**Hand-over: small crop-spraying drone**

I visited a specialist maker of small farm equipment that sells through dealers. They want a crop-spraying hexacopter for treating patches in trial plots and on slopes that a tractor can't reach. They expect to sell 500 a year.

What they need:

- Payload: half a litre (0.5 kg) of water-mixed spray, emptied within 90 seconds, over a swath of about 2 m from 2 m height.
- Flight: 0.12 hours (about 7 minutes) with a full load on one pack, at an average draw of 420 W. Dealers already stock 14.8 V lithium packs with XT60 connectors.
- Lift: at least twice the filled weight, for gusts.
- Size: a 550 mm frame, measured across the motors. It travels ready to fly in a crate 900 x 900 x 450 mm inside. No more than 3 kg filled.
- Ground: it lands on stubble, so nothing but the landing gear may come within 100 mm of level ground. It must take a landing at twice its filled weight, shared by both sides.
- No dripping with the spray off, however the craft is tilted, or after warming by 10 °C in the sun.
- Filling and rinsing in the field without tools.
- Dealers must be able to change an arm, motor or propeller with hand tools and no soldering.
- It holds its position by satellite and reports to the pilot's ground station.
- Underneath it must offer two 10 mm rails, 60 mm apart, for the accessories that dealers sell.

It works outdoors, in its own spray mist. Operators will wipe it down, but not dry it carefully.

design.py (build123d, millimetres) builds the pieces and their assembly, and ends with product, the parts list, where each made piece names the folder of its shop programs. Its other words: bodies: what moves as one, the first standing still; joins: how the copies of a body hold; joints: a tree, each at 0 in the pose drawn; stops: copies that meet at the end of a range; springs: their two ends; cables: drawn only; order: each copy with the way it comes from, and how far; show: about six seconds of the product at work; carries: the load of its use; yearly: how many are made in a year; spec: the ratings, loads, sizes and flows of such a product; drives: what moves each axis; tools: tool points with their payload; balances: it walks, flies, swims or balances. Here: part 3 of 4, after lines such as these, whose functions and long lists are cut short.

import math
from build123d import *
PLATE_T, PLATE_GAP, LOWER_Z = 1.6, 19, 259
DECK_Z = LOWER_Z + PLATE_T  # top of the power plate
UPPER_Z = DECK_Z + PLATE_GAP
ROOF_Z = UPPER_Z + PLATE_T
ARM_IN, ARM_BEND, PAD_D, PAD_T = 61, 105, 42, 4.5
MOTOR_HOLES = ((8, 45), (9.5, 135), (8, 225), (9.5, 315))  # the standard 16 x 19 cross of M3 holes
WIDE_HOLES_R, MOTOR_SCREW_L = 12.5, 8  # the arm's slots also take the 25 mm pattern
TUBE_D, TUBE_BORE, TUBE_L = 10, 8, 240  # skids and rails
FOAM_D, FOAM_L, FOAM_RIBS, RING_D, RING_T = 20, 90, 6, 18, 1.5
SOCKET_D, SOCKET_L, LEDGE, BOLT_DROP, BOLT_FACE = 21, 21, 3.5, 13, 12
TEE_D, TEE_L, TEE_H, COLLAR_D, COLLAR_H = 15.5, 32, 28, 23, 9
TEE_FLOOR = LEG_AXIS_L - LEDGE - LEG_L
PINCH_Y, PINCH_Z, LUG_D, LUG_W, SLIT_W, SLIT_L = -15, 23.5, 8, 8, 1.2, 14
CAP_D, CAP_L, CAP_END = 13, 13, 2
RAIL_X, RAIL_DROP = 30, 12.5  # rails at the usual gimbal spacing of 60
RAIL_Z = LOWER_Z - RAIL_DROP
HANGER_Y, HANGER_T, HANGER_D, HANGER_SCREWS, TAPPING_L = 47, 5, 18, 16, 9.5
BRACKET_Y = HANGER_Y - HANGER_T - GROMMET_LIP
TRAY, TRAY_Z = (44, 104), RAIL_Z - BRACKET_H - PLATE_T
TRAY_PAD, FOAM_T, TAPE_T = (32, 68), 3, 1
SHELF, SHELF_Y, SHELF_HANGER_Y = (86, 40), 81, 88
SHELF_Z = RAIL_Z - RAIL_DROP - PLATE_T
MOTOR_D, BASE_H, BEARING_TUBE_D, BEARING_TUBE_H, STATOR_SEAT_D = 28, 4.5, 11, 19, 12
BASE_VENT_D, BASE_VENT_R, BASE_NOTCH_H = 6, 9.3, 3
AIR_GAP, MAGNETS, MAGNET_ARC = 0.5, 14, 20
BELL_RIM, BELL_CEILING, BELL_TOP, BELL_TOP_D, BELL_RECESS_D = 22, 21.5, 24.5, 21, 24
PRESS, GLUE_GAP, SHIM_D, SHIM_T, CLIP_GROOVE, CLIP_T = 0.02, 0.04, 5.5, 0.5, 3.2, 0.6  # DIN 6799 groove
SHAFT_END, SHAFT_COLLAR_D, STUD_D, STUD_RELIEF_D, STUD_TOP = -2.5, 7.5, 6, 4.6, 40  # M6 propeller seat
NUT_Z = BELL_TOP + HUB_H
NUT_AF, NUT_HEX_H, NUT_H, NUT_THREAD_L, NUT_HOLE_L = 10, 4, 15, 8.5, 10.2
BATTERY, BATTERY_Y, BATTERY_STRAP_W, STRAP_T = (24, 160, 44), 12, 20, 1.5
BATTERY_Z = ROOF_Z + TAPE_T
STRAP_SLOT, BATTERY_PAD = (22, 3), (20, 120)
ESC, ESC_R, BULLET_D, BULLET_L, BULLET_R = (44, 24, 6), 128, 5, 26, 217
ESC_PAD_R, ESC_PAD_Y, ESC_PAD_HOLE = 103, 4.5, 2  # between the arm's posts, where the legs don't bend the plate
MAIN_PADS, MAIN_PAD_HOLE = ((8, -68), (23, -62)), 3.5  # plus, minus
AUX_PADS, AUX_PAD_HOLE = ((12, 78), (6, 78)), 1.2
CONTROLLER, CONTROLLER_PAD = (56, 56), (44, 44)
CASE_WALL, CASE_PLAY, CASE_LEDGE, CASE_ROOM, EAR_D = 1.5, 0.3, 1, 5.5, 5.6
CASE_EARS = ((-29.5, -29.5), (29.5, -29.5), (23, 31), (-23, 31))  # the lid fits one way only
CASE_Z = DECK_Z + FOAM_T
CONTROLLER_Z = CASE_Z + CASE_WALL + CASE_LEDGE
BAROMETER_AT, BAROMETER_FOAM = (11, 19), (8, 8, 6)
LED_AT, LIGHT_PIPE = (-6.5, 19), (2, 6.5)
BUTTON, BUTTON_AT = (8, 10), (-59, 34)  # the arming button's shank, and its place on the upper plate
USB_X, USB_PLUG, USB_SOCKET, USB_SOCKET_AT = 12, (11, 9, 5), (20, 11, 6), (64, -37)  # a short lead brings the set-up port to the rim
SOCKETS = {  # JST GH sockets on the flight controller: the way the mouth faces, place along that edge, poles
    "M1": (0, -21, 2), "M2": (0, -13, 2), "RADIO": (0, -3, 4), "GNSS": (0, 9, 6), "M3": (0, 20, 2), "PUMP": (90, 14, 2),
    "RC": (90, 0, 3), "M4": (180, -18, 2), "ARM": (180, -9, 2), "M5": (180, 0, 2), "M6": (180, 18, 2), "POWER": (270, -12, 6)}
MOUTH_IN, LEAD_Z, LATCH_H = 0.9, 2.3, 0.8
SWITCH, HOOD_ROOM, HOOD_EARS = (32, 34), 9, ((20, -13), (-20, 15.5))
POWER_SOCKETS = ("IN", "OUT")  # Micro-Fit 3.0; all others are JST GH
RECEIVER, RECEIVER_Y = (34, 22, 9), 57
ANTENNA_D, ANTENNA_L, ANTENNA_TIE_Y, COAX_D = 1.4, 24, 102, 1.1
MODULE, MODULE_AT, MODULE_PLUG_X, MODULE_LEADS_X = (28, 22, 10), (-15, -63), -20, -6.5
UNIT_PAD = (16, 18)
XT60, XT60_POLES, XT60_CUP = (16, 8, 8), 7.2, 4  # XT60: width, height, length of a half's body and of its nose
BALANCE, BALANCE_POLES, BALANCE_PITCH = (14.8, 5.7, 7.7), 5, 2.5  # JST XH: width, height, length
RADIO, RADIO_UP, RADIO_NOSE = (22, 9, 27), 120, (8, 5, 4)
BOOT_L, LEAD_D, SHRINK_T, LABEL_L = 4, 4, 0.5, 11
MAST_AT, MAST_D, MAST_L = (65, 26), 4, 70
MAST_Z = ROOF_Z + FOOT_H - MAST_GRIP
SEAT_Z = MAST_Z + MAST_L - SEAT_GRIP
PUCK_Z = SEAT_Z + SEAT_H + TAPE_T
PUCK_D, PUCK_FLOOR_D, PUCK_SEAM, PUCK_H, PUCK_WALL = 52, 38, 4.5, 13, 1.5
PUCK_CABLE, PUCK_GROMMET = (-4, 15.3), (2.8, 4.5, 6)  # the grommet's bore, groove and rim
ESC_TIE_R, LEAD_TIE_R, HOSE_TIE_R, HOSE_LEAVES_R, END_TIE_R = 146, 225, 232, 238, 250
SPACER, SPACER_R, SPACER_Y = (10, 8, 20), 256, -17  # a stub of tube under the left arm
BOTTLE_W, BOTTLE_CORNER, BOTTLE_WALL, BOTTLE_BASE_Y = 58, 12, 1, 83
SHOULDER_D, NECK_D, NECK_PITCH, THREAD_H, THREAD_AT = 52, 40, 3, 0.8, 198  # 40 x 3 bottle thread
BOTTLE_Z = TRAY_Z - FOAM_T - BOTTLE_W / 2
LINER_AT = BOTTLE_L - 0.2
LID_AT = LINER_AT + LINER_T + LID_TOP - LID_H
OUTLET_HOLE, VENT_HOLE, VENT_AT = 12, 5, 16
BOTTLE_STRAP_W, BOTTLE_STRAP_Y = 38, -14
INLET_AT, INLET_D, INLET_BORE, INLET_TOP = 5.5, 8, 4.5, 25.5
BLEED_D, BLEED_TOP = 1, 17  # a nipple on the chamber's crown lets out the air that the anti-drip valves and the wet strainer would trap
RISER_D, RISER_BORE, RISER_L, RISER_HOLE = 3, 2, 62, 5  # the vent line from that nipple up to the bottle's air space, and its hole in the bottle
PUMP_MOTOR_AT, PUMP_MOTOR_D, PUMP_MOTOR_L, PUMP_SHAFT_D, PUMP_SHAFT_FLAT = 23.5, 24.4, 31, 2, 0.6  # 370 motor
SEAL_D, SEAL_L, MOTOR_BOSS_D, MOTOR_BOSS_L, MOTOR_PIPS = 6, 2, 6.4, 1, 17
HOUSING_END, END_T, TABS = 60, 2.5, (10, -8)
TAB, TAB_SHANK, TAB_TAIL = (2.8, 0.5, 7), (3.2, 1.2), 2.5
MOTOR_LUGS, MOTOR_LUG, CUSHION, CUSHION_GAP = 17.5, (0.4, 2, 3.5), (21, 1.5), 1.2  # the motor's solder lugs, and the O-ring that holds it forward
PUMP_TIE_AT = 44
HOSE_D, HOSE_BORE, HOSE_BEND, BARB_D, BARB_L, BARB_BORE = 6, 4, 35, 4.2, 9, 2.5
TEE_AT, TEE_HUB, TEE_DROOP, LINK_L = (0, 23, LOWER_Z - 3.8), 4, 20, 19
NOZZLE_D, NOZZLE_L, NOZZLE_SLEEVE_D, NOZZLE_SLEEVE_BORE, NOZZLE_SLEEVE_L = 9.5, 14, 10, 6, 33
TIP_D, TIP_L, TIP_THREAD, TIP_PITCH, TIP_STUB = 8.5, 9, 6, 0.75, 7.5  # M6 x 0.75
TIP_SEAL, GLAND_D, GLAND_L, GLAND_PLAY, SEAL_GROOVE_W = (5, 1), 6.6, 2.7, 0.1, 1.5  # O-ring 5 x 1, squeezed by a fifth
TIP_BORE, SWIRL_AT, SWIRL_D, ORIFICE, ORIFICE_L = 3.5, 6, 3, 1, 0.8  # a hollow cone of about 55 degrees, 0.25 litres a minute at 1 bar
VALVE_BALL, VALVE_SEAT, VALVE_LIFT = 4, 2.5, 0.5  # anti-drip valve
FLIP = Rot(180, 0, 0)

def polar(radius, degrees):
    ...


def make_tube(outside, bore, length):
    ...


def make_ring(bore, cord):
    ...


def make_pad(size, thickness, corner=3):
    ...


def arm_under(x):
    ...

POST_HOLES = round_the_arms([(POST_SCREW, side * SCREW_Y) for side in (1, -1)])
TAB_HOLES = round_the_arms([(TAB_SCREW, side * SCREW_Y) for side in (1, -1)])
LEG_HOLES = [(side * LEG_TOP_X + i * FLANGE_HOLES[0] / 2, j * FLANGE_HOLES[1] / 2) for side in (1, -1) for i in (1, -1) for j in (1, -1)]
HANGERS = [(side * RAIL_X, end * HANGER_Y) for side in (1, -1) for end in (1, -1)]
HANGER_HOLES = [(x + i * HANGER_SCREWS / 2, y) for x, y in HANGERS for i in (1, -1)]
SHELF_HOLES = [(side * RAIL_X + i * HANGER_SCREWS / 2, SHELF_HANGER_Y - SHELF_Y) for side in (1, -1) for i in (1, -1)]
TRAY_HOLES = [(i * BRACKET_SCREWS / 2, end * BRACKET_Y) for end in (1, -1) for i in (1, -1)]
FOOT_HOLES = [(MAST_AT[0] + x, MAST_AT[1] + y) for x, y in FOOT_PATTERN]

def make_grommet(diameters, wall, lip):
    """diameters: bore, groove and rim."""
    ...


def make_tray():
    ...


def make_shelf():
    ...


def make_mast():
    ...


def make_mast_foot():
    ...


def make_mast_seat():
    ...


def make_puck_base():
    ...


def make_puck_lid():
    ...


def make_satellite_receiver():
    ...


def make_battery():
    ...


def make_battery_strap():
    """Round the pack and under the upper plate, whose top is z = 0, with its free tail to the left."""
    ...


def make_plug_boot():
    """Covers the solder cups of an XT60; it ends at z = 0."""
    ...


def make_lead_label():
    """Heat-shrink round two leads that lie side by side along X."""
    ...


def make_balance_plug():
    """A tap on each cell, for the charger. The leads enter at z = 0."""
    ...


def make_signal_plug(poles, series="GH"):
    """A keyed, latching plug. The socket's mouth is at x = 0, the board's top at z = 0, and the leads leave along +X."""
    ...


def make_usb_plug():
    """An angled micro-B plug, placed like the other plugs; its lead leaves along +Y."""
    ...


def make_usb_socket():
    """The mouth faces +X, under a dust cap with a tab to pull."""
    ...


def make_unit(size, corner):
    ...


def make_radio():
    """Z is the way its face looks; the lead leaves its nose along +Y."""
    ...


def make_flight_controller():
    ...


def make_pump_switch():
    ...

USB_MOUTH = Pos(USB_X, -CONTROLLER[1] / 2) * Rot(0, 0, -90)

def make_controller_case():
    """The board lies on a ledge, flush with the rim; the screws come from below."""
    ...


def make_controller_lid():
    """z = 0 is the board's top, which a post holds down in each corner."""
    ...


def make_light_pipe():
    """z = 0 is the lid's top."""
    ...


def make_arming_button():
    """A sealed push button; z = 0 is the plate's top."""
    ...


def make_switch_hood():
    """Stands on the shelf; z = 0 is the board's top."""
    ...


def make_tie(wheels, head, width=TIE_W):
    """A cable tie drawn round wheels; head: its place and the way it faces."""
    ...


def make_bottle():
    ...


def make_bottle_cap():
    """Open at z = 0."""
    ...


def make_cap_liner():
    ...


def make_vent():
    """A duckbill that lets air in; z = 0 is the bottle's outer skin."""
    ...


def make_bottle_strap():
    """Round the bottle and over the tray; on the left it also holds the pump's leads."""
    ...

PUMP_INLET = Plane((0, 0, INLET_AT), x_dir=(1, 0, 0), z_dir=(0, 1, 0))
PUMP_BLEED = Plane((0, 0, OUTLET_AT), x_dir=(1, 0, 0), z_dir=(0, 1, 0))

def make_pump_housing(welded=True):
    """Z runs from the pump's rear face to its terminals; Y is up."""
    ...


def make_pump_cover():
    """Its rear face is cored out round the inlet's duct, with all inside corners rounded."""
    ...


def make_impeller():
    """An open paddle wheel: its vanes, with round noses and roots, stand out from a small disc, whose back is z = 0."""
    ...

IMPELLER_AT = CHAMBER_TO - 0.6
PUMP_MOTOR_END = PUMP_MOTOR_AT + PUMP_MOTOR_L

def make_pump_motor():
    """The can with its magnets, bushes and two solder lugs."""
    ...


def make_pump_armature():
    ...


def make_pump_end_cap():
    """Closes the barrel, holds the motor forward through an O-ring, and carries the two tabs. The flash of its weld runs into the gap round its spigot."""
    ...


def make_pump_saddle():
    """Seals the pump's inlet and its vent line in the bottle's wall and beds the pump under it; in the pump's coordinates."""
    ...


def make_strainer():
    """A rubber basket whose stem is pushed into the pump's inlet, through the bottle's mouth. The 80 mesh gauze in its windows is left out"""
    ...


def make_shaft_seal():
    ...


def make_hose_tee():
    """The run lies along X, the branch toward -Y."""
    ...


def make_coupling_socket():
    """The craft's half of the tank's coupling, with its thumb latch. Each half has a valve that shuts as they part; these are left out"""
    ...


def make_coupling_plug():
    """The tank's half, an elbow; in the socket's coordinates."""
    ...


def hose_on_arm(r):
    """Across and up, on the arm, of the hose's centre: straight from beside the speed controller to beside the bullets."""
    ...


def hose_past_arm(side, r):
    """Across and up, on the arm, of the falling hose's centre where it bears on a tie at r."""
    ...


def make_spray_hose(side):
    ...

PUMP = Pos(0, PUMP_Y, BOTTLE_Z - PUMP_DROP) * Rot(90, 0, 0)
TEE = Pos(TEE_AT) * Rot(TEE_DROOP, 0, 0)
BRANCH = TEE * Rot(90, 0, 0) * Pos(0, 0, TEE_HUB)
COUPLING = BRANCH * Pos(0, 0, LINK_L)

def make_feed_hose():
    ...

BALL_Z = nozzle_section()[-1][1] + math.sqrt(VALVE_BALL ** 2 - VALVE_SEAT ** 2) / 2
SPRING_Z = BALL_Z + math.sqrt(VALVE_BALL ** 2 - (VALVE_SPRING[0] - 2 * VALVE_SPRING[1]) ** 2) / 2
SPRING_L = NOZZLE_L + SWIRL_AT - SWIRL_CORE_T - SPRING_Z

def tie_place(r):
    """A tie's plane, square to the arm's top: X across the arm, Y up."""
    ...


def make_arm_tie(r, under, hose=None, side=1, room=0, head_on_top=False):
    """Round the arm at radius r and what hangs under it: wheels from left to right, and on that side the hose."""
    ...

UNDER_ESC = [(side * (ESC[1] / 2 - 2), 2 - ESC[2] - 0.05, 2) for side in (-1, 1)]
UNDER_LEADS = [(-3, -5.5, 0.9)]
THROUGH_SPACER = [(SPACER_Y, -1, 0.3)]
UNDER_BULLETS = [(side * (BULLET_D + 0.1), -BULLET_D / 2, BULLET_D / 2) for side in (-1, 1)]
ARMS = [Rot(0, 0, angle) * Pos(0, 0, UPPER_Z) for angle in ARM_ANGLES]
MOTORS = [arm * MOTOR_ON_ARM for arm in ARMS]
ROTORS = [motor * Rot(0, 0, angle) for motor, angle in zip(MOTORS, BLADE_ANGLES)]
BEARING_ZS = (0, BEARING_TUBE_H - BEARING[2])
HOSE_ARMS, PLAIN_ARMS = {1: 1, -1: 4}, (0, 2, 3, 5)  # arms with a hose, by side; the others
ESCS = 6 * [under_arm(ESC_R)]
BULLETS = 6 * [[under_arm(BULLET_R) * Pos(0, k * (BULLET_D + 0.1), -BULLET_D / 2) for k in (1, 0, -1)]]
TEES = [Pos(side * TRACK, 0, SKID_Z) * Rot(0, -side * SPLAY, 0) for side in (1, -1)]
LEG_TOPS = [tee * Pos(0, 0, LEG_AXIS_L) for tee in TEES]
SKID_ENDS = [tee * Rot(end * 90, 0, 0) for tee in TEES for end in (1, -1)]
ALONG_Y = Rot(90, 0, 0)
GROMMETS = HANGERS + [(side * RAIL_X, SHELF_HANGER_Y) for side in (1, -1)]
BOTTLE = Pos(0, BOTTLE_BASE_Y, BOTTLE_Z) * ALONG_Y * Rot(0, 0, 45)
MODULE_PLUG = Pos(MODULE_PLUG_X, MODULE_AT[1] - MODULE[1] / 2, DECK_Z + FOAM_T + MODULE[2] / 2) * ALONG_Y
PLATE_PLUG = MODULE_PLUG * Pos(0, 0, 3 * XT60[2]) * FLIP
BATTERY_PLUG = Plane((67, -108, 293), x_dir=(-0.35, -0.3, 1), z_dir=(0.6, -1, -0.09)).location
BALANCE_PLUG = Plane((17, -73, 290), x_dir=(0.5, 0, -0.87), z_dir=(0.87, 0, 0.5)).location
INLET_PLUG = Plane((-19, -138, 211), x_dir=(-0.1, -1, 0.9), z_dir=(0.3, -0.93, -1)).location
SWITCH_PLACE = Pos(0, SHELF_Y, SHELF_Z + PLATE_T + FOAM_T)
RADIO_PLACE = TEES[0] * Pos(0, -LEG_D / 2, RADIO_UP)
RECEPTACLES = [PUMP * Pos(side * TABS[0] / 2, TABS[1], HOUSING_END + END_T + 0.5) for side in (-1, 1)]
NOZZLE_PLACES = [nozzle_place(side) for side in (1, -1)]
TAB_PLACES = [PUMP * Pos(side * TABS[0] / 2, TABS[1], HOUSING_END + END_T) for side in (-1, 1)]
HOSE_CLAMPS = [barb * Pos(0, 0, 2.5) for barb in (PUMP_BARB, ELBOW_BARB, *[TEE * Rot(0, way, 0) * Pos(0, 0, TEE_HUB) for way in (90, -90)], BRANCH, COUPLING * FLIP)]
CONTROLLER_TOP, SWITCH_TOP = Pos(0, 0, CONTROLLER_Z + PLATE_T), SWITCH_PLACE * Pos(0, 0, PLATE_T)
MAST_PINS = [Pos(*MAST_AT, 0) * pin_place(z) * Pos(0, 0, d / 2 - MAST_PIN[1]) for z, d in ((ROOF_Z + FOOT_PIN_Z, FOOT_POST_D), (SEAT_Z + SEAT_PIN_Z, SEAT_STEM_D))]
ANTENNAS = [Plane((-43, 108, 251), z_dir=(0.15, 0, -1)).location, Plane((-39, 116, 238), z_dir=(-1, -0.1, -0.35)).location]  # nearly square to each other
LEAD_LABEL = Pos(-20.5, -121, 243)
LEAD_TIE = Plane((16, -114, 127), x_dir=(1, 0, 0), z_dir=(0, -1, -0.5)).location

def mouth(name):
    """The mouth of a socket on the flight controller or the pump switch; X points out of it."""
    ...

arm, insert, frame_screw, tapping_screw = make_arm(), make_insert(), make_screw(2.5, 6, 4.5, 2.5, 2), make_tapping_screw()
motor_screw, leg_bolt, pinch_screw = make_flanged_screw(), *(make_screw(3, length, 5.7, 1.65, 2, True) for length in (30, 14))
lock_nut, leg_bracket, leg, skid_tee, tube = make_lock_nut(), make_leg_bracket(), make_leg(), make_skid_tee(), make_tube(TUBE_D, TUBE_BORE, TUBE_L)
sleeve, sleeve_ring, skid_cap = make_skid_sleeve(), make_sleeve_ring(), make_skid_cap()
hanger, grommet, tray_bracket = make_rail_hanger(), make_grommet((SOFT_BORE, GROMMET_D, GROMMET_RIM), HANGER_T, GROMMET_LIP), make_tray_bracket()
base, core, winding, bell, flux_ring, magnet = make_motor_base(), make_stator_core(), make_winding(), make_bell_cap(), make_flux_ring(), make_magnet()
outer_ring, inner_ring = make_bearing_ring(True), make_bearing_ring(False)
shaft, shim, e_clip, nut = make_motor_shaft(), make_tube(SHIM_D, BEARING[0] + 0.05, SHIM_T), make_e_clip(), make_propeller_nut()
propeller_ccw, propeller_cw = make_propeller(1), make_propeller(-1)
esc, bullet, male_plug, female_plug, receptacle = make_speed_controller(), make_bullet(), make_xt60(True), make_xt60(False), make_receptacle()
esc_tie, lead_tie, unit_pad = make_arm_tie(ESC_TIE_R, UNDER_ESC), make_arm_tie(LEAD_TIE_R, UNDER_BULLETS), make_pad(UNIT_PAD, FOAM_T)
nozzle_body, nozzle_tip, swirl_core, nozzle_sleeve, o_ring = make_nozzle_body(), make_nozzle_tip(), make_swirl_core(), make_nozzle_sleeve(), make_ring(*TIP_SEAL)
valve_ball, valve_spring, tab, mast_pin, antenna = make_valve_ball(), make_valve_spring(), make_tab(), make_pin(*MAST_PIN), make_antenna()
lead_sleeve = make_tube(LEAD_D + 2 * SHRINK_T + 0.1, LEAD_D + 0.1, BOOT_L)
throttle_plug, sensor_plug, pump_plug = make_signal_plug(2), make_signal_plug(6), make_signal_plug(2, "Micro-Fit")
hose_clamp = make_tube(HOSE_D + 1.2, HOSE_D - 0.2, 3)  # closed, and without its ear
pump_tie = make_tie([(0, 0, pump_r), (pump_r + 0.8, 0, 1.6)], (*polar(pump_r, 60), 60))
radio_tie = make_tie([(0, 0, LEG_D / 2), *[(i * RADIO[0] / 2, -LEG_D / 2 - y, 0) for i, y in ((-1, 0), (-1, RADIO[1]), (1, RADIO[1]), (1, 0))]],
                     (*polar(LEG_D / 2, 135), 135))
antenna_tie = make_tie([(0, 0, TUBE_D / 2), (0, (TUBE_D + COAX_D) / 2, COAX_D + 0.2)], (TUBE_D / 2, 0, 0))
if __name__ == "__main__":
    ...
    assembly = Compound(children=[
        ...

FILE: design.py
        *[Pos(x, y, DECK_Z) * FLIP * insert for x, y in POST_HOLES],  # Insert
        *[Pos(x, y, LOWER_Z) * insert for x, y in LEG_HOLES],  # Insert
        *[Pos(x, y, ROOF_Z) * frame_screw for x, y in TAB_HOLES + POST_HOLES],  # Frame screw, thread lock
        *[Pos(x, y, LOWER_Z) * FLIP * frame_screw for x, y in POST_HOLES],  # Frame screw, thread lock
        *[Pos(x, y, DECK_Z) * frame_screw for x, y in LEG_HOLES],  # Frame screw, thread lock
        *[Pos(x, y, UPPER_Z) * FLIP * frame_screw for x, y in FOOT_HOLES],  # Frame screw, thread lock
        *[top * Rot(0, 0, turn) * leg_bracket for top, turn in zip(LEG_TOPS, (0, 180))],  # Leg bracket
        *[tee * Pos(0, 0, TEE_FLOOR) * leg for tee in TEES],  # Leg
        *[top * Pos(0, -BOLT_FACE, -BOLT_DROP) * ALONG_Y * leg_bolt for top in LEG_TOPS],  # Leg bolt
        *[top * Pos(0, BOLT_FACE, -BOLT_DROP) * Rot(-90, 0, 0) * lock_nut for top in LEG_TOPS],  # Lock nut
        *[tee * skid_tee for tee in TEES],  # Skid tee
        *[tee * Pos(-LUG_W / 2, PINCH_Y, PINCH_Z) * Rot(0, -90, 0) * pinch_screw for tee in TEES],  # Pinch screw
        *[tee * Pos(LUG_W / 2, PINCH_Y, PINCH_Z) * Rot(0, 90, 0) * lock_nut for tee in TEES],  # Lock nut
        *[tee * ALONG_Y * Pos(0, 0, -TUBE_L / 2) * tube for tee in TEES],  # Skid
        *[end * Pos(0, 0, TEE_L / 2 + RING_T) * sleeve for end in SKID_ENDS],  # Skid sleeve
        *[end * Pos(0, 0, TEE_L / 2 + z) * sleeve_ring for z in (0, RING_T + FOAM_L) for end in SKID_ENDS],  # Sleeve ring
        *[end * Pos(0, 0, TUBE_L / 2 + CAP_END - CAP_L) * skid_cap for end in SKID_ENDS],  # Skid cap
        *[Pos(x, y, RAIL_Z) * hanger for x, y in HANGERS],  # Rail hanger
        *[Pos(x, y, RAIL_Z) * FLIP * hanger for x, y in GROMMETS[4:]],  # Rail hanger
        *[Pos(x, y, RAIL_Z) * ALONG_Y * grommet for x, y in GROMMETS],  # Grommet
        *[Pos(side * RAIL_X, TUBE_L / 2, RAIL_Z) * ALONG_Y * tube for side in (1, -1)],  # Rail
        *[Pos(0, end * BRACKET_Y, RAIL_Z) * tray_bracket for end in (1, -1)],  # Tray bracket
        Pos(0, 0, TRAY_Z) * make_tray(),  # Tray-1
        Pos(0, 0, TRAY_Z - FOAM_T) * make_pad(TRAY_PAD, FOAM_T),  # Tray pad-1
        Pos(0, SHELF_Y, SHELF_Z) * make_shelf(),  # Shelf-1
        *[Pos(x, y, DECK_Z) * tapping_screw for x, y in HANGER_HOLES],  # Tapping screw
        *[Pos(x, y, TRAY_Z) * FLIP * tapping_screw for x, y in TRAY_HOLES],  # Tapping screw
        *[Pos(x, y + SHELF_Y, SHELF_Z) * FLIP * tapping_screw for x, y in SHELF_HOLES],  # Tapping screw
        *[Pos(x, y, CASE_Z) * FLIP * tapping_screw for x, y in CASE_EARS],  # Tapping screw
        *[Pos(x, y + SHELF_Y, SHELF_Z) * FLIP * tapping_screw for x, y in HOOD_EARS],  # Tapping screw
        *[motor * base for motor in MOTORS],  # Motor base
        *[motor * core for motor in MOTORS],  # Motor stator
        *[motor * winding for motor in MOTORS],  # Motor winding
        *[motor * Pos(*polar(*hole), -PAD_T) * FLIP * motor_screw for motor in MOTORS for hole in MOTOR_HOLES],  # Motor screw, thread lock
        *[motor * Pos(0, 0, z) * outer_ring for motor in MOTORS for z in BEARING_ZS],  # Bearing outer ring
        *[rotor * Pos(0, 0, z) * inner_ring for rotor in ROTORS for z in BEARING_ZS],  # Bearing inner ring
        *[rotor * Pos(0, 0, z) * shim for rotor in ROTORS for z in (-SHIM_T, BEARING_TUBE_H)],  # Shim
        *[rotor * Pos(0, 0, -SHIM_T - CLIP_T) * e_clip for rotor in ROTORS],  # Shaft clip
        *[rotor * bell for rotor in ROTORS],  # Bell cap
        *[rotor * flux_ring for rotor in ROTORS],  # Rotor flux ring
        *[rotor * Rot(0, 0, k * 360 / MAGNETS) * magnet for rotor in ROTORS for k in range(MAGNETS)],  # Rotor magnet
        *[rotor * shaft for rotor in ROTORS[::2]],  # Motor shaft CCW
        *[rotor * shaft for rotor in ROTORS[1::2]],  # Motor shaft CW
        *[rotor * Pos(0, 0, BELL_TOP) * propeller_ccw for rotor in ROTORS[::2]],  # Propeller CCW
        *[rotor * Pos(0, 0, BELL_TOP) * propeller_cw for rotor in ROTORS[1::2]],  # Propeller CW
        *[rotor * Pos(0, 0, NUT_Z) * nut for rotor in ROTORS[::2]],  # Dome nut CCW
        *[rotor * Pos(0, 0, NUT_Z) * nut for rotor in ROTORS[1::2]],  # Dome nut CW
        *[place * at * esc for place, at in zip(ARMS, ESCS)],  # Speed controller
        *[place * at * bullet for place, three in zip(ARMS, BULLETS) for at in three],  # Bullet connector
        *[ARMS[k] * tie_place(ESC_TIE_R) * esc_tie for k in PLAIN_ARMS],  # Controller tie
        *[ARMS[k] * tie_place(LEAD_TIE_R) * lead_tie for k in PLAIN_ARMS],  # Lead tie

        ARMS[1] * tie_place(ESC_TIE_R) * make_arm_tie(ESC_TIE_R, UNDER_ESC[:1], hose_on_arm(ESC_TIE_R), 1),  # Right inner hose tie-1
        ARMS[4] * tie_place(ESC_TIE_R) * make_arm_tie(ESC_TIE_R, UNDER_ESC[:1], hose_on_arm(ESC_TIE_R), -1),  # Left inner hose tie-1
        ARMS[1] * tie_place(LEAD_TIE_R) * make_arm_tie(LEAD_TIE_R, UNDER_BULLETS, hose_on_arm(LEAD_TIE_R), 1),  # Right middle hose tie-1
        ARMS[4] * tie_place(LEAD_TIE_R) * make_arm_tie(LEAD_TIE_R, UNDER_BULLETS, hose_on_arm(LEAD_TIE_R), -1),  # Left middle hose tie-1
        ARMS[1] * tie_place(HOSE_TIE_R) * make_arm_tie(HOSE_TIE_R, UNDER_BULLETS, hose_on_arm(HOSE_TIE_R), 1, head_on_top=True),  # Right outer hose tie-1
        ARMS[4] * tie_place(HOSE_TIE_R) * make_arm_tie(HOSE_TIE_R, UNDER_BULLETS, hose_on_arm(HOSE_TIE_R), -1, head_on_top=True),  # Left outer hose tie-1
        ARMS[1] * tie_place(END_TIE_R) * make_arm_tie(END_TIE_R, UNDER_LEADS, hose_past_arm(1, END_TIE_R), 1, 0.2),  # Right end hose tie-1
        ARMS[4] * tie_place(SPACER_R) * make_arm_tie(SPACER_R, THROUGH_SPACER, hose_past_arm(-1, SPACER_R), -1, 0.2, True),  # Left end hose tie-1
        ARMS[4] * tie_place(SPACER_R) * Pos(-SPACER_Y, -PAD_T - SPACER[0] / 2) * Rot(0, -90, 0) * make_tube(*SPACER),  # Hose spacer-1
        Pos(0, 0, DECK_Z) * make_pad(CONTROLLER_PAD, FOAM_T),  # Damping pad-1
        Pos(0, 0, CASE_Z) * make_controller_case(),  # Controller case-1
        Pos(0, 0, CONTROLLER_Z) * make_flight_controller(),  # Flight controller-1
        CONTROLLER_TOP * make_controller_lid(),  # Controller lid-1
        CONTROLLER_TOP * Pos(*BAROMETER_AT, 0) * make_pad(BAROMETER_FOAM[:2], BAROMETER_FOAM[2], 1),  # Barometer foam-1
        CONTROLLER_TOP * Pos(*LED_AT, CASE_ROOM + CASE_WALL) * make_light_pipe(),  # Light pipe-1
        Pos(*BUTTON_AT, ROOF_Z) * make_arming_button(),  # Arming button-1
        CONTROLLER_TOP * USB_MOUTH * make_usb_plug(),  # USB plug-1
        Pos(*USB_SOCKET_AT, DECK_Z + FOAM_T) * make_usb_socket(),  # USB socket-1
        *[Pos(x, y, z) * unit_pad for x, y, z in ((0, RECEIVER_Y, DECK_Z), (*MODULE_AT, DECK_Z), (0, SHELF_Y, SHELF_Z + PLATE_T), (*USB_SOCKET_AT, DECK_Z))],  # Foam pad
        Pos(0, RECEIVER_Y, DECK_Z + FOAM_T) * make_unit(RECEIVER, 2),  # Receiver-1
        *[place * antenna for place in ANTENNAS],  # Antenna
        Pos(-RAIL_X, ANTENNA_TIE_Y, RAIL_Z) * ALONG_Y * antenna_tie,  # Antenna tie-1
        Pos(*MODULE_AT, DECK_Z + FOAM_T) * make_unit(MODULE, 1.5),  # Power module-1
        MODULE_PLUG * female_plug,  # Module plug-1
        PLATE_PLUG * male_plug,  # Plate plug-1
        INLET_PLUG * male_plug,  # Inlet plug-1
        PLATE_PLUG * make_plug_boot(),  # Plug boot-1
        *[plug * Pos(side * XT60_POLES / 2, 0, -BOOT_L - 1) * lead_sleeve for plug in (BATTERY_PLUG, INLET_PLUG) for side in (1, -1)],  # Lead sleeve
        LEAD_LABEL * make_lead_label(),  # Lead label-1
        SWITCH_PLACE * make_pump_switch(),  # Pump switch-1
        SWITCH_TOP * make_switch_hood(),  # Switch hood-1
        *[mouth(name) * throttle_plug for name in ("M1", "M2", "M3", "M4", "M5", "M6", "PUMP", "SIGNAL", "ARM")],  # Throttle plug
        mouth("RC") * make_signal_plug(SOCKETS["RC"][2]),  # Receiver plug-1
        mouth("RADIO") * make_signal_plug(SOCKETS["RADIO"][2]),  # Radio plug-1
        *[mouth(name) * sensor_plug for name in ("GNSS", "POWER")],  # Sensor plug
        *[mouth(name) * pump_plug for name in POWER_SOCKETS],  # Pump plug
        Pos(0, BATTERY_Y, ROOF_Z) * make_pad(BATTERY_PAD, TAPE_T),  # Battery pad-1
        Pos(0, BATTERY_Y, BATTERY_Z) * make_battery(),  # Battery-1
        BATTERY_PLUG * female_plug,  # Battery plug-1
        BALANCE_PLUG * make_balance_plug(),  # Balance plug-1
        Pos(0, 0, ROOF_Z) * make_battery_strap(),  # Battery strap-1
        RADIO_PLACE * ALONG_Y * make_radio(),  # Telemetry radio-1
        TEES[0] * Pos(0, 0, RADIO_UP) * radio_tie,  # Radio tie-1
        Pos(*MAST_AT, ROOF_Z) * make_mast_foot(),  # Mast foot-1
        Pos(*MAST_AT, MAST_Z) * make_mast(),  # Mast-1
        *[place * mast_pin for place in MAST_PINS],  # Mast pin
        Pos(*MAST_AT, SEAT_Z) * make_mast_seat(),  # Mast seat-1
        Pos(*MAST_AT, PUCK_Z - TAPE_T) * make_pad(UNIT_PAD, TAPE_T),  # Puck tape-1
        Pos(*MAST_AT, PUCK_Z) * make_puck_base(),  # Puck base-1
        Pos(*MAST_AT, PUCK_Z) * Pos(*PUCK_CABLE, PUCK_WALL / 2) * make_grommet(PUCK_GROMMET, PUCK_WALL, 0.75),  # Puck grommet-1
        Pos(*MAST_AT, PUCK_Z) * make_satellite_receiver(),  # Satellite receiver-1
        Pos(*MAST_AT, PUCK_Z) * make_puck_lid(),  # Puck lid-1
        BOTTLE * make_bottle(),  # Bottle-1
        BOTTLE * Pos(0, 0, LINER_AT) * make_cap_liner(),  # Cap liner-1
        BOTTLE * Pos(0, 0, LID_AT) * make_bottle_cap(),  # Bottle cap-1
        Pos(0, BOTTLE_BASE_Y - VENT_AT, BOTTLE_Z + BOTTLE_W / 2) * make_vent(),  # Vent valve-1
        Pos(0, BOTTLE_STRAP_Y, BOTTLE_Z) * make_bottle_strap(),  # Bottle strap-1
        PUMP * make_pump_saddle(),  # Pump saddle-1
        PUMP * make_pump_housing(),  # Pump housing-1
        PUMP * make_pump_cover(),  # Pump cover-1
        PUMP * make_pump_end_cap(),  # Pump end cap-1
        *[place * tab for place in TAB_PLACES],  # Pump tab
        PUMP * Pos(0, 0, PUMP_MOTOR_END + CUSHION_GAP / 2) * make_ring(*CUSHION),  # Motor cushion-1
        PUMP * PUMP_INLET.offset(INLET_TOP).location * make_strainer(),  # Strainer-1
        PUMP * PUMP_BLEED.offset(BLEED_TOP).location * make_tube(RISER_D, RISER_BORE, RISER_L),  # Bleed riser-1
        PUMP * make_pump_motor(),  # Pump motor-1
        PUMP * make_pump_armature(),  # Pump armature-1
        PUMP * Pos(0, 0, IMPELLER_AT) * make_impeller(),  # Impeller-1
        PUMP * Pos(0, 0, PUMP_MOTOR_AT - MOTOR_BOSS_L - SEAL_L) * make_shaft_seal(),  # Shaft seal-1
        RECEPTACLES[0] * receptacle,  # Red receptacle-1
        RECEPTACLES[1] * receptacle,  # Black receptacle-1
        PUMP * Pos(0, 0, PUMP_TIE_AT) * pump_tie,  # Pump tie-1
        LEAD_TIE * make_tie([(0, -0.7, 0.9), (0, 0.7, 0.9)], (0, 1.6, 90)),  # Pump lead tie-1
        make_feed_hose(),  # Feed hose-1
        COUPLING * make_coupling_plug(),  # Coupling plug-1
        COUPLING * make_coupling_socket(),  # Coupling socket-1
        BRANCH * make_tube(HOSE_D, HOSE_BORE, LINK_L),  # Link hose-1
        TEE * make_hose_tee(),  # Hose tee-1
        make_spray_hose(1),  # Right spray hose-1
        make_spray_hose(-1),  # Left spray hose-1
        *[place * Pos(0, 0, -1.5) * hose_clamp for place in HOSE_CLAMPS],  # Hose clamp
        *[place * nozzle_body for place in NOZZLE_PLACES],  # Nozzle body
        *[place * Pos(0, 0, NOZZLE_L) * nozzle_tip for place in NOZZLE_PLACES],  # Nozzle tip
        *[place * Pos(0, 0, NOZZLE_L + SWIRL_AT) * swirl_core for place in NOZZLE_PLACES],  # Swirl core
        *[place * Pos(0, 0, BALL_Z) * valve_ball for place in NOZZLE_PLACES],  # Valve ball
        *[place * Pos(0, 0, SPRING_Z) * valve_spring for place in NOZZLE_PLACES],  # Valve spring
        *[place * Pos(0, 0, NOZZLE_L - GLAND_L + SEAL_GROOVE_W / 2) * o_ring for place in NOZZLE_PLACES],  # Nozzle seal
        *[place * FLIP * nozzle_sleeve for place in NOZZLE_PLACES],  # Nozzle sleeve
    ])


# ================================================================ cables
def lead(d, finish, *points):
    """A cable through points, heading at each along the arc through it and its neighbours."""
    points = [Vector(p) for p in points]
    chords = [b - a for a, b in zip(points, points[1:])]
    ways = [(a / a.length ** 2 + b / b.length ** 2).normalized() for a, b in zip(chords[:1] + chords, chords + chords[-1:])]
    return {"d": d, "finish": finish, "through": [["frame", [round(v, 2) for v in p], [round(v, 3) for v in way]] for p, way in zip(points, ways)]}


def on(place, *points):
    return [(place * Pos(p)).position for p in points]


def socket(name, out=0, across=0):
    """A point in a plug, or so far out from it."""
    return (mouth(name) * Pos(0.7 + out, across, LEAD_Z)).position


RED, BLACK, BLUE, WHITE = "#d01818 plastic", "black rubber", "#1560c8 plastic", "#e8e4dc plastic"


def u_turn(name, across=0):
    """A lead that comes over the pump switch and doubles back into its plug."""
    return [socket(name, (8 if name in POWER_SOCKETS else 5) + x, across) + Vector(0, 0, 5.5 + z) for x, z in (polar(5.5, angle) for angle in (90, 30, -30, -90))] + [socket(name, 0, across)]


def down_to_pad(place, radius):
    """The last quarter circle of a lead that comes along -X and is soldered upright into a pad."""
    return on(place, *[(radius - x, 0, z) for x, z in (polar(radius, angle) for angle in (90, 45, 5, 0))])


def arm_leads(k):
    """Of one rotor: the controller's supply and signal, and its three phases by way of the bullets."""
    arm, esc, middle = ARMS[k], ARMS[k] * ESCS[k], -ESC[2] / 2
    leads = []
    for side, finish in ((1, RED), (-1, BLACK)):
        y = side * ESC_PAD_Y
        leads.append(lead(2.6, finish, *on(esc, (0, y, middle), (-4, y, middle)), *down_to_pad(arm * Pos(ESC_PAD_R, y, -PLATE_GAP), 8)))
    name, toward = f"M{k + 1}", (-1, 0, 1)[k % 3]
    bend = [socket(name, 16, 18 * toward), socket(name, 13, 4 * toward)] if toward else [socket(name, 16)]
    leads.append(lead(1.6, WHITE, *on(esc, (0, 0, middle), (-4, 0, middle)), *on(arm, (108, 0, -12), (92, 0, -10), (78, 0, -9)), *bend, socket(name, 4), socket(name)))
    for phase, at in zip((1, 0, -1), BULLETS[k]):
        bullet = arm * at
        slack = [(192, 5.5 * phase, arm_under(192) - 3.5)]
        loop = ((END_TIE_R, 3 * phase, arm_under(END_TIE_R) - 5.3), (260, 2 * phase, arm_under(260) - 7.6), (264.8, 1.7 * phase, arm_under(265) - 6))
        if k == HOSE_ARMS[-1]:  # round the spacer
            loop = [(r, y * phase, arm_under(r) - z) for r, y, z in ((247.5, 4.5, 6), (250.5, 3.5, 11.5), (257, 2.5, 15), (263.5, 2, 12), (265.3, 1.7, 7))]
        leads.append(lead(2, BLUE, *on(esc, (ESC[0], 6 * phase, middle), (ESC[0] + 4, 6 * phase, middle)), *on(arm, *slack), *on(bullet, (-5, 0, 0), (0, 0, 0))))
        drop = [(-BASE_VENT_R, 1.7 * phase, z) for z in (-PAD_T - 1.5, -PAD_T + 1, 0, BASE_H + 0.3)]
        leads.append(lead(1.5, BLACK, *on(bullet, (BULLET_L, 0, 0), (BULLET_L + 0.5, 0, 0)), *on(arm, *loop), *on(MOTORS[k], *drop)))
    return leads


def supply_leads():
    """Battery to its two plugs; inlet plug to the power module; the module's mate to the power plate."""
    front, leads = BATTERY_Y - BATTERY[1] / 2 + 1, []
    for side, finish, pad in ((1, RED, MAIN_PADS[0]), (-1, BLACK, MAIN_PADS[1])):
        pole = -side * XT60_POLES / 2  # minus lies at the cut corners
        bow = ((8, -77, 320), (20, -82, 316), (38, -85, 305), (52, -90, 296)) if side > 0 else ((-1, -77, 318.5), (10, -84, 309), (24, -88, 299), (44, -92, 295))
        leads.append(lead(LEAD_D, finish, (4 * side, front, 321), (4 * side, front - 1, 321), *bow, *on(BATTERY_PLUG, (pole, 0, -6), (pole, 0, 0), (pole, 0, XT60_CUP))))
        x, y, z = MODULE_LEADS_X + 2 * side, MODULE_AT[1] - MODULE[1] / 2, DECK_Z + FOAM_T + MODULE[2] / 2
        leads.append(lead(LEAD_D, finish, *on(INLET_PLUG, (pole, 0, XT60_CUP), (pole, 0, 0), (pole, 0, -6)), (-22 + 2 * side, -123, 230),
                          *on(LEAD_LABEL, (2 * side, 0, 0), (2 * side, 0, LABEL_L)), (-15 + 2 * side, -112, 265.5), (x, -99, z), (x, y - 6, z), (x, y, z)))
        loop = {1: ((-21, -113, 266), (-11, -121, 262), (1, -116, 261), (6, -103, 265), (7, -90, 270)),
                -1: ((-12, -111, 270.5), (-1, -115, 272), (13, -106, 272), (21, -88, 272))}[side]
        leads.append(lead(LEAD_D, finish, *on(PLATE_PLUG, (pole, 0, XT60_CUP), (pole, 0, 0), (pole, 0, -4)), *loop, *down_to_pad(Pos(*pad, DECK_Z) * Rot(0, 0, -90), 12)))
    for k in range(BALANCE_POLES):
        pole, z = (k - BALANCE_POLES // 2) * BALANCE_PITCH, 293 - k
        leads.append(lead(1, BLACK if k else RED, (1, front, z), (1, front - 1, z), (3.5, front - 5, z - 0.3 * k), *on(BALANCE_PLUG, (pole, 0, -3), (pole, 0, 0), (pole, 0, 5))))
    return leads


def pump_leads():
    """Power plate to the pump switch; from there under the strap and over the bottle to the pump's tabs, and inside the pump to its motor."""
    leads = []
    for side, finish, shade, pad, receptacle in zip((-1, 1), (RED, BLACK), ("#f08018 plastic", "#6a2c14 plastic"), AUX_PADS, RECEPTACLES):
        leads.append(lead(1.5, finish, *down_to_pad(Pos(*pad, LOWER_Z) * Rot(0, 0, 90) * FLIP, 6)[::-1], *u_turn("IN", 1.5 * side)))
        z = HOUSING_END - TAB_TAIL + 0.5
        leads.append(lead(1, finish, *on(PUMP, (side * MOTOR_LUGS / 2, 0, z - 0.5), (side * 5, 1, z), (side * 1.5, -2, z), (side * 2, -5.5, z), (side * TABS[0] / 2, TABS[1], z))))
        s = side * 0.7
        way = [(s, 41, 234), (-18, 26 + s, 226), (-28, 14 + s, 216), (-30, 6 + s, 205), (-30, -8 + s, 190 + s), (-30, -22, 180 + s), (-30, -33, 179 + s),
               (-30, -42 + s, 186), (-30, -51 + s, 199), (-28.5, -59 + s, 208.5), (-24, -68 + s, 214.5), (-15, -79 + s, 216.5), (5, -82 + s, 216.5), (21, -82 + s, 215.5),
               (30, -82 + s, 205), (30.5, -80 + s, 185), (29.5, -77 + s, 163), (21, -76 + s, 141), (15.3, -82, 132 + s), (15.2, -88, 131.5 + s),
               (15.6, -98, 131.5 + s), *on(LEAD_TIE, (0, s, -2), (0, s, 2)), (16, -121.5, 122.5 + s), (14.5 + 1.5 * s, -126.5, 117 + s)]
        end = receptacle * Pos(0, 0, 8) * Rot(40, 0, 0)
        leads.append(lead(1.3, shade, socket("OUT", 0, 1.5 * side), socket("OUT", 8, 1.5 * side), *way, *on(end, (4.5, 0, 17), (0, 0, 12), (0, 0, 11))))
    return leads


def antenna_leads():
    """From the receiver over the rim and along the left rail, out from under the copper."""
    leads = []
    for side, antenna, bend in zip((-1, 1), ANTENNAS, (((-35, 109, 255), (-41, 109, 255.5)), ((-31.5, 110, 252.3), (-36.5, 115, 249), (-36, 116.5, 242)))):
        s, z = side * COAX_D / 2, RAIL_Z + (TUBE_D + COAX_D) / 2 + 0.1
        leads.append(lead(COAX_D, "#55575c plastic", (-RECEIVER[0] / 2, 62 + 2 * s, 265), (-21 + s, 63 + s, 264.5), (-24 + s, 74, 262), (-14.5 + s, 87, 265), (-16.5 + s, 93, 260.5), (-27 + s, 94, 254),
                          (s - RAIL_X, ANTENNA_TIE_Y - 2, z), (s - RAIL_X, ANTENNA_TIE_Y + 2, z), *bend, *on(antenna, (0, 0, 0), (0, 0, 3))))
    return leads


def signal_leads():
    x, y = MAST_AT[0] + PUCK_CABLE[0], MAST_AT[1] + PUCK_CABLE[1]
    unit_z = DECK_Z + FOAM_T + 4
    return [
        lead(3, BLACK, (x, y, PUCK_Z + 3.5), (x, y, PUCK_Z), (x + 5, y - 1, PUCK_Z - 11), (81, 36, 341), (96, 33, 326), (101, 32, 308), (104, 32, 288), (98, 32, 273),
             (82, 28, 271), (55, 15, 270), socket("GNSS", 16), socket("GNSS", 14)),
        *[lead(1.8, BLACK, socket("GNSS", 14), socket("GNSS", 4, across), socket("GNSS", 0, across)) for across in (-2, 2)],  # serial and compass wires
        lead(2.4, BLACK, *on(RADIO_PLACE, *[(0, -RADIO[1] / 2, RADIO[2] / 2 + RADIO_NOSE[2] + z) for z in (0, 3)]), (104, -12, 162), (107, -4, 183),
             (112, 8, 204), (123, 18, 224), (115, 33, 250), (102, 34, 264), (82, 23, 266), (55, 8, 266), socket("RADIO", 10), socket("RADIO")),
        *[lead(1, finish, (-across, RECEIVER_Y - RECEIVER[1] / 2, unit_z), socket("RC", 8, across), socket("RC", 0, across))
          for finish, across in ((RED, -1.25), (WHITE, 0), (BLACK, 1.25))],
        *[lead(2, finish, *on(Pos(*MODULE_AT, unit_z), (across, MODULE[1] / 2, 0), (across, MODULE[1] / 2 + 4, 0)), socket("POWER", 6, across), socket("POWER", 0, across))
          for finish, across in ((RED, -2), (BLACK, 2))],
        lead(1.5, WHITE, socket("PUMP"), socket("PUMP", 5), (-21, 44, 269), (-21, 66, 268), (-15, 81, 265), (-11, 90, 261), (-8.5, 96, 254), *u_turn("SIGNAL")),
        lead(1.5, WHITE, *on(Pos(*BUTTON_AT, ROOF_Z - BUTTON[1]), (0, 0, 0), (0, 0, -0.5), (1, -1.4, -4.7), (3.6, -4.8, -6.5), (9, -12, -6), (15, -19, -3.5)),
             socket("ARM", 9), socket("ARM", 4), socket("ARM")),
        lead(3, BLACK, *on(CONTROLLER_TOP * USB_MOUTH, (8, USB_PLUG[0] / 2, 1.3), (8, USB_PLUG[0] / 2 + 4, 1.3)),
             *on(Pos(*USB_SOCKET_AT, DECK_Z + FOAM_T + USB_SOCKET[2] / 2), *[(-USB_SOCKET[0] / 2 - x, 0, 0) for x in (16, 0)])),
        *antenna_leads(),
    ]


# ================================================================ product
def copies(name, *numbers):
    """Names of copies: copies("Arm", 3) is Arm-1 to Arm-3, copies("Arm", 2, 4) Arm-2 to Arm-4."""
    first, last = (1, *numbers)[-2:]
    return [f"{name}-{n}" for n in range(first, last + 1)]


def handed(name, k):
    return f"{name} {'CW' if k % 2 else 'CCW'}-{k // 2 + 1}"


def made(folder, material, finish, **more):
    return {"folder": folder, "material": material, "finish": finish, **more}


def bought(name, material, finish, grams=None, **more):
    return {"bought": name, "material": material, "finish": finish, **({"grams": grams} if grams else {}), **more}


def thread(male, d, pitch, start, end):
    return {"male": male, "d": d, "pitch": pitch, "from": start, "to": end}


def put(names, way=None, travel=None, **more):
    return {"put": [names] if isinstance(names, str) else names, **({"from": [round(v, 4) for v in way], "travel": travel} if way else {}), **more}


def axis(place, sign=1):
    return list(Plane(place).z_dir * sign)


UP, DOWN, FRONT, REAR = (0, 0, 1), (0, 0, -1), (0, -1, 0), (0, 1, 0)
NYLON, LAMINATE, ALUMINIUM = "PA6-GF30", "phenolic laminate", "aluminium 6061-T6"
FRAME_BLACK, CARBON, ANODISED_RED, YELLOW = "#202124 plastic", "#1c1c1e plastic", "#c8102e anodised aluminium", "#f0b81c plastic"
FRAME_SCREW, MOTOR_SCREW = "Frame screw, thread lock", "Motor screw, thread lock"
STATOR = "wound stator 2212, 12 slots, 920 KV, for a 14.8 V sensorless brushless motor"
PUMP_MOTOR = "brushed DC motor RS-370 12 V 18 W with suppression capacitor"
HOSE = "polyurethane hose 6 x 4"
QUICK_COUPLING = "quick coupling with a shut-off valve in each half, 4 mm barbs, elbow plug, FKM seals"
STUD = [thread(True, STUD_D, 1, [0, 0, NUT_Z], [0, 0, STUD_TOP])]
NUT = [thread(False, STUD_D, 1, [0, 0, 0], [0, 0, NUT_THREAD_L])]
HOSE_TIES = [f"{side} {where} hose tie" for side in ("Right", "Left") for where in ("inner", "middle", "outer", "end")]

pieces = {
    "Power plate": made("power_plate", "FR4", "#18181a plastic"),
    "Upper plate": made("upper_plate", LAMINATE, FRAME_BLACK),
    "Arm": made("arm", NYLON, FRAME_BLACK),
    "Leg bracket": made("leg_bracket", NYLON, FRAME_BLACK),
    "Skid tee": made("skid_tee", NYLON, FRAME_BLACK),
    "Skid sleeve": made("skid_sleeve", "foam", "#2a2a2d plastic"),
    "Sleeve ring": made("sleeve_ring", "rubber EPDM", RED),
    "Skid cap": made("skid_cap", "rubber EPDM", BLACK),
    "Rail hanger": made("rail_hanger", NYLON, FRAME_BLACK),
    "Tray bracket": made("tray_bracket", NYLON, FRAME_BLACK),
    "Tray": made("tray", LAMINATE, FRAME_BLACK),
    "Shelf": made("shelf", LAMINATE, FRAME_BLACK),
    "Tray pad": made("tray_pad", "foam", BLACK),
    "Damping pad": made("damping_pad", "foam", BLACK),
    "Foam pad": made("foam_pad", "foam", BLACK),
    "Battery pad": made("battery_pad", "rubber EPDM", BLACK),
    "Motor base": made("motor_base", ALUMINIUM, ANODISED_RED),
    "Bell cap": made("bell_cap", ALUMINIUM, ANODISED_RED),
    "Rotor flux ring": made("flux_ring", "mild steel S235", "#141416 paint"),
    "Motor shaft CCW": made("motor_shaft_ccw", "stainless steel 303", "stainless steel", threads=STUD),
    "Motor shaft CW": made("motor_shaft_cw", "stainless steel 303", "stainless steel", threads=[{**STUD[0], "left": True}]),
    "Propeller CCW": made("propeller_ccw", NYLON, "#55575c plastic"),
    "Propeller CW": made("propeller_cw", NYLON, "#55575c plastic"),
    "Dome nut CCW": made("dome_nut_ccw", ALUMINIUM, "aluminium", threads=NUT),
    "Dome nut CW": made("dome_nut_cw", ALUMINIUM, "#26262a anodised aluminium", threads=[{**NUT[0], "left": True}]),
    "Flight controller": made("flight_controller", "FR4", "green plastic"),
    "Pump switch": made("pump_switch", "FR4", "green plastic"),
    "Controller case": made("controller_case", "PA12", FRAME_BLACK),
    "Controller lid": made("controller_lid", "PA12", FRAME_BLACK),
    "Switch hood": made("switch_hood", "PA12", FRAME_BLACK),
    "Mast foot": made("mast_foot", ALUMINIUM, "aluminium"),
    "Mast seat": made("mast_seat", ALUMINIUM, "aluminium"),
    "Puck base": made("puck_base", "ASA", "#f4f2ee plastic"),
    "Puck lid": made("puck_lid", "ASA", "#f4f2ee plastic"),
    "Bottle": made("bottle", "PET", "#08786a plastic"),
    "Bottle cap": made("bottle_cap", "PP", "#0c2420 plastic"),
    "Cap liner": made("cap_liner", "rubber FKM", BLACK),
    "Pump saddle": made("pump_saddle", "rubber FKM", BLACK),
    "Pump housing": made("pump_housing", NYLON, "#141416 plastic", set=True),
    "Pump cover": made("pump_cover", NYLON, "#141416 plastic"),
    "Pump end cap": made("pump_end_cap", NYLON, "#141416 plastic"),
    "Impeller": made("impeller", "acetal (POM)", "white plastic"),
    "Nozzle body": made("nozzle_body", "brass C360", "brass",
                        threads=[thread(False, TIP_THREAD, TIP_PITCH, [0, 0, NOZZLE_L - GLAND_L], [0, 0, NOZZLE_L - TIP_STUB - 1.5])]),
    "Nozzle tip": made("nozzle_tip", "brass C360", "brass", threads=[thread(True, TIP_THREAD, TIP_PITCH, [0, 0, -GLAND_L], [0, 0, -TIP_STUB])]),
    "Swirl core": made("swirl_core", "brass C360", "brass"),
    "Valve spring": made("valve_spring", "stainless steel 304", "stainless steel"),
    "Hose spacer": made("hose_spacer", "PVC", WHITE),
    "Nozzle sleeve": made("nozzle_sleeve", "PVC", "#e6ae48 plastic"),
    "Leg": bought("carbon fibre tube 16 x 14, cut to 250 and cross-drilled", "carbon fibre", CARBON, 18),
    "Skid": bought("carbon fibre tube 10 x 8 x 240", "carbon fibre", CARBON, 10.5),
    "Rail": bought("carbon fibre tube 10 x 8 x 240", "carbon fibre", CARBON, 10.5),
    "Mast": bought("carbon fibre tube 4 x 2, cut to 70 and drilled for two pins", "carbon fibre", CARBON, 1),
    "Mast pin": {"bought": "ISO2338 1.5x4", "finish": "stainless steel"},
    "Insert": {"bought": "INSERT M2.5x4"},
    FRAME_SCREW: {"bought": "ISO4762 M2.5x6", "finish": "stainless steel"},
    MOTOR_SCREW: bought("flanged button head screw ISO 7380-2 M3 x 8", "stainless steel 304", "stainless steel",
                        threads=[thread(True, 3, 0.5, [0, 0, 0], [0, 0, -MOTOR_SCREW_L])]),
    "Leg bolt": {"bought": "ISO7380 M3x30", "finish": "stainless steel"},
    "Pinch screw": {"bought": "ISO7380 M3x14", "finish": "stainless steel"},
    "Lock nut": {"bought": "ISO10511 M3", "finish": "stainless steel"},
    "Tapping screw": {"bought": f"TAPPING 2.2x{TAPPING_L}", "finish": "stainless steel"},
    "Grommet": bought("grommet 9.5 x 13 x 5, EPDM", "rubber EPDM", BLACK),
    "Puck grommet": bought("grommet 2.8 x 4.5 x 1.5, EPDM", "rubber EPDM", BLACK),

    "Motor stator": bought(STATOR, "electrical steel M270-35A", "#5c6a58 paint", 13),
    "Motor winding": bought(STATOR, "copper", "copper", 7),
    "Rotor magnet": bought("neodymium arc magnet N42, 12 x 4.3 x 1.5", "neodymium", "nickel", 0.55),
    "Bearing outer ring": {"bought": "BEARING 684"},  # shielded; cage and shields are left out
    "Bearing inner ring": {"bought": "BEARING 684"},
    "Shim": bought("shim washer 4 x 5.5 x 0.5", "brass", "brass"),  # the lower one is picked, 0.4 to 0.6, for 0.05 of end play
    "Shaft clip": {"bought": "DIN6799 3.2"},
    "Speed controller": bought("brushless speed controller 30 A, 2 to 4 cells, in heat-shrink", "plastic", "#dcd8cc plastic", 25),
    "Bullet connector": bought("bullet connector pair 3.5 mm, 45 A, in heat-shrink", "brass", "#141416 plastic", 1.8),
    "Receiver": bought("radio receiver 2.4 GHz, 8 channels, 5 V, with two antenna leads", "plastic", FRAME_BLACK, 12),
    "Antenna": bought("whisker antenna 2.4 GHz on 1.1 mm coaxial lead", "plastic", "#9a9c98 plastic", 0.3),
    "USB plug": bought("USB micro-B plug, angled, on a short lead", "plastic", FRAME_BLACK, 2),
    "USB socket": bought("USB micro-B cable socket with dust cap", "plastic", FRAME_BLACK, 2),
    "Arming button": bought("sealed push button 8 mm, normally open, with leads", "plastic", RED, 3),
    "Barometer foam": bought("open-cell foam pad 8 x 8 x 6, self-adhesive", "foam", BLACK),
    "Light pipe": bought("panel light pipe 2 mm", "PC", "clear"),
    "Plug boot": bought("XT60 insulating boot", "PA6", FRAME_BLACK),
    "Lead sleeve": bought("heat-shrink sleeve 5 mm", "plastic", "#141416 plastic"),
    "Lead label": bought("heat-shrink marker sleeve 9 mm", "plastic", WHITE),
    "Power module": bought("power module 120 A with current sensor and 5 V 3 A regulator", "plastic", "#6a5a50 plastic", 17),
    "Module plug": bought("XT60 socket, 60 A, 120 A in bursts", "PA6", YELLOW, 3.5),
    "Battery plug": bought("XT60 socket, 60 A, 120 A in bursts", "PA6", YELLOW, 3.5),
    "Plate plug": bought("XT60 pin plug, 60 A, 120 A in bursts", "PA6", YELLOW, 3.5),
    "Inlet plug": bought("XT60 pin plug, 60 A, 120 A in bursts", "PA6", YELLOW, 3.5),
    **{name: bought(f"JST GH plug, {poles} poles", "PA6", WHITE, 0.2) for name, poles in (("Throttle plug", 2), ("Receiver plug", 3), ("Radio plug", 4), ("Sensor plug", 6))},
    "Pump plug": bought("Molex Micro-Fit 3.0 plug, 2 poles, 5 A", "PA6", FRAME_BLACK, 0.6),
    "Balance plug": bought("JST XH plug, 5 poles", "PA6", WHITE, 0.4),
    "Battery": bought("lithium-polymer battery 4S 14.8 V 4 Ah 30C", "plastic", "#f26a1b plastic", 400),
    "Battery strap": bought("hook-and-loop strap 20 x 250", "fabric", "#26262a plastic", 5),
    "Bottle strap": bought("hook-and-loop strap 38 x 300", "fabric", "#1a1a1c plastic", 11),
    "Telemetry radio": bought("telemetry radio 2.4 GHz 100 mW, 5 V, with a ceramic antenna under its outer face", "plastic", "#f6cc30 plastic", 12),
    "Satellite receiver": bought("GNSS receiver module M8N with compass and patch antenna, 5 V", "FR4", "#c8b898 plastic", 18),
    "Puck tape": bought("double-sided foam tape 1 mm", "foam", BLACK),
    "Vent valve": bought("duckbill vent valve 5 mm, FKM", "rubber FKM", BLACK),
    "Strainer": bought("push-in suction strainer 14 mm, FKM with 80 mesh stainless gauze", "rubber FKM", BLACK, 0.8),
    "Bleed riser": bought(f"polypropylene tube {RISER_D} x {RISER_BORE}, cut to {RISER_L}", "PP", WHITE),
    "Pump tab": bought("press-in tab terminal 2.8 x 0.5 with barbed shank and solder tail", "brass", "tin", 0.2),
    "Motor cushion": {"bought": "ORING 21x1.5"},
    "Pump motor": bought(PUMP_MOTOR, "steel", "zinc steel", 36),
    "Pump armature": bought(PUMP_MOTOR, "steel", "copper", 16),
    "Shaft seal": bought("rotary lip seal 2 x 6 x 2, FKM", "rubber FKM", BLACK),
    "Red receptacle": bought("insulated receptacle 2.8 x 0.5, red", "brass", "#e8485c plastic", 0.7),
    "Black receptacle": bought("insulated receptacle 2.8 x 0.5, black", "brass", FRAME_BLACK, 0.7),
    "Feed hose": bought(HOSE, "TPU", "#d8dcd4 plastic", tube=HOSE_D),
    "Link hose": bought(HOSE, "TPU", "#1038b8 plastic", tube=HOSE_D),
    "Coupling plug": bought(QUICK_COUPLING, "PP", FRAME_BLACK, 2),
    "Coupling socket": bought(QUICK_COUPLING, "PP", FRAME_BLACK, 3),
    "Valve ball": bought("valve ball 4 mm, FKM", "rubber FKM", BLACK),
    "Right spray hose": bought(HOSE, "TPU", "#1038b8 plastic", tube=HOSE_D),
    "Left spray hose": bought(HOSE, "TPU", "#1038b8 plastic", tube=HOSE_D),
    "Hose tee": bought("barbed hose tee 4 mm", "PP", FRAME_BLACK),
    "Hose clamp": bought("ear hose clamp 6 mm", "stainless steel 304", "blackened steel"),
    "Nozzle seal": {"bought": "ORING 5x1", "material": "rubber FKM"},
    **{name: bought("cable tie 2.5 mm", "PA6", "#f2f2ee plastic", flexible=True) for name in ("Controller tie", "Lead tie", "Radio tie", "Pump tie", "Pump lead tie", "Antenna tie", *HOSE_TIES)},
}

bodies = {"frame": ["Power plate-1"], "pump rotor": ["Pump armature-1", "Impeller-1"], "filler cap": ["Bottle cap-1", "Cap liner-1"]}
joints, drives, joins, motor_steps = [], [], [], []
for k, motor in enumerate(MOTORS):
    n, up, down = k + 1, axis(motor), axis(motor, -1)
    base_k, stator_k, bell_k, ring_k, shaft_k = f"Motor base-{n}", f"Motor stator-{n}", f"Bell cap-{n}", f"Rotor flux ring-{n}", handed("Motor shaft", k)
    magnets = copies("Rotor magnet", k * MAGNETS + 1, n * MAGNETS)
    outers, inners, shims = (copies(name, 2 * n - 1, 2 * n) for name in ("Bearing outer ring", "Bearing inner ring", "Shim"))
    bodies[f"rotor {n}"] = [shaft_k, bell_k, ring_k, *magnets, *inners, *shims, f"Shaft clip-{n}", handed("Propeller", k), handed("Dome nut", k)]
    joints.append({"name": f"rotor {n}", "type": "hinge", "on": "frame", "moves": f"rotor {n}", "at": list(motor.position), "axis": down if k % 2 else up})
    drives.append({"joint": f"rotor {n}", "by": [stator_k, ring_k], "rated": 0.12, "peak": 0.17, "speed": 63000})
    joins += [[stator_k, base_k, "glue"], [ring_k, bell_k, "glue"], [shaft_k, bell_k, "press"], [f"Shaft clip-{n}", shaft_k, "snap"],
              *[[name, ring_k, "glue"] for name in magnets], *[[name, base_k, "press"] for name in outers], [handed("Propeller", k), handed("Dome nut", k), "overmould"]]
    motor_steps += [  # each bell is balanced with putty once its magnets are in
        {"group": f"bell {n}", "steps": [put(bell_k), put(shaft_k, down, 25), put(ring_k, down, 25), put(magnets, down, 25), put(shims[1], down, 25)]},
        {"group": f"motor {n}", "steps": [put(base_k), put([outers[0], inners[0]], down, 10), put([outers[1], inners[1]], up, 10),
                                          put([stator_k, f"Motor winding-{n}"], up, 20), put(f"@bell {n}", up, 30), put(shims[0], down, 8),
                                          put(f"Shaft clip-{n}", Plane(ROTORS[k]).x_dir * -1, 20)]}]
joints.append({"name": "pump", "type": "hinge", "on": "frame", "moves": "pump rotor", "at": list((PUMP * Pos(0, 0, PUMP_MOTOR_AT)).position), "axis": list(REAR)})
drives.append({"joint": "pump", "by": ["Pump motor-1", "Pump armature-1"], "rated": 0.006, "peak": 0.012, "speed": 90000})
joints.append({"name": "filler cap", "type": "screw", "on": "frame", "moves": "filler cap", "at": [0, BOTTLE_BASE_Y - THREAD_AT, BOTTLE_Z], "axis": list(FRONT),
               "pitch": NECK_PITCH, "range": [0, 900], "comes_out": True, "holds_by": ["Cap liner-1", "Bottle-1"]})
springs = []
for n, place in enumerate(NOZZLE_PLACES, 1):
    bodies[f"valve {n}"] = [f"Valve ball-{n}"]
    ball, start, end = (list(point) for point in on(place, (0, 0, BALL_Z), (0, 0, SPRING_Z), (0, 0, SPRING_Z + SPRING_L)))
    joints.append({"name": f"valve {n}", "type": "slide", "on": "frame", "moves": f"valve {n}", "at": ball, "axis": axis(place), "range": [0, VALVE_LIFT], "holds_by": "load"})
    springs.append({"copy": f"Valve spring-{n}", "from": [f"valve {n}", start], "to": ["frame", end]})

arm_of_insert = [k // 2 + 1 for _ in range(3) for k in range(12)]
joins += [
    # the knurled inserts are melted in, not pressed cold
    *[[f"Insert-{n}", f"Arm-{arm_n}", "press"] for n, arm_n in enumerate(arm_of_insert, 1)],
    *[[f"Insert-{37 + k}", f"Leg bracket-{k // 4 + 1}", "press"] for k in range(8)],
    *[[f"Leg-{n}", f"{name}-{n}", "clamp"] for name in ("Leg bracket", "Skid tee") for n in (1, 2)],
    *[[f"Skid-{n}", f"Skid tee-{n}", "glue"] for n in (1, 2)],
    *[[f"{name}-{k + 1}", f"Skid-{k % 4 // 2 + 1}", "press"] for name, count in (("Skid sleeve", 4), ("Sleeve ring", 8), ("Skid cap", 4)) for k in range(count)],
    *[[f"Grommet-{n}", f"Rail hanger-{n}", "snap"] for n in range(1, 7)],
    *[[f"Grommet-{n}", f"Rail-{1 if x > 0 else 2}", "press"] for n, (x, _) in enumerate(GROMMETS, 1)],
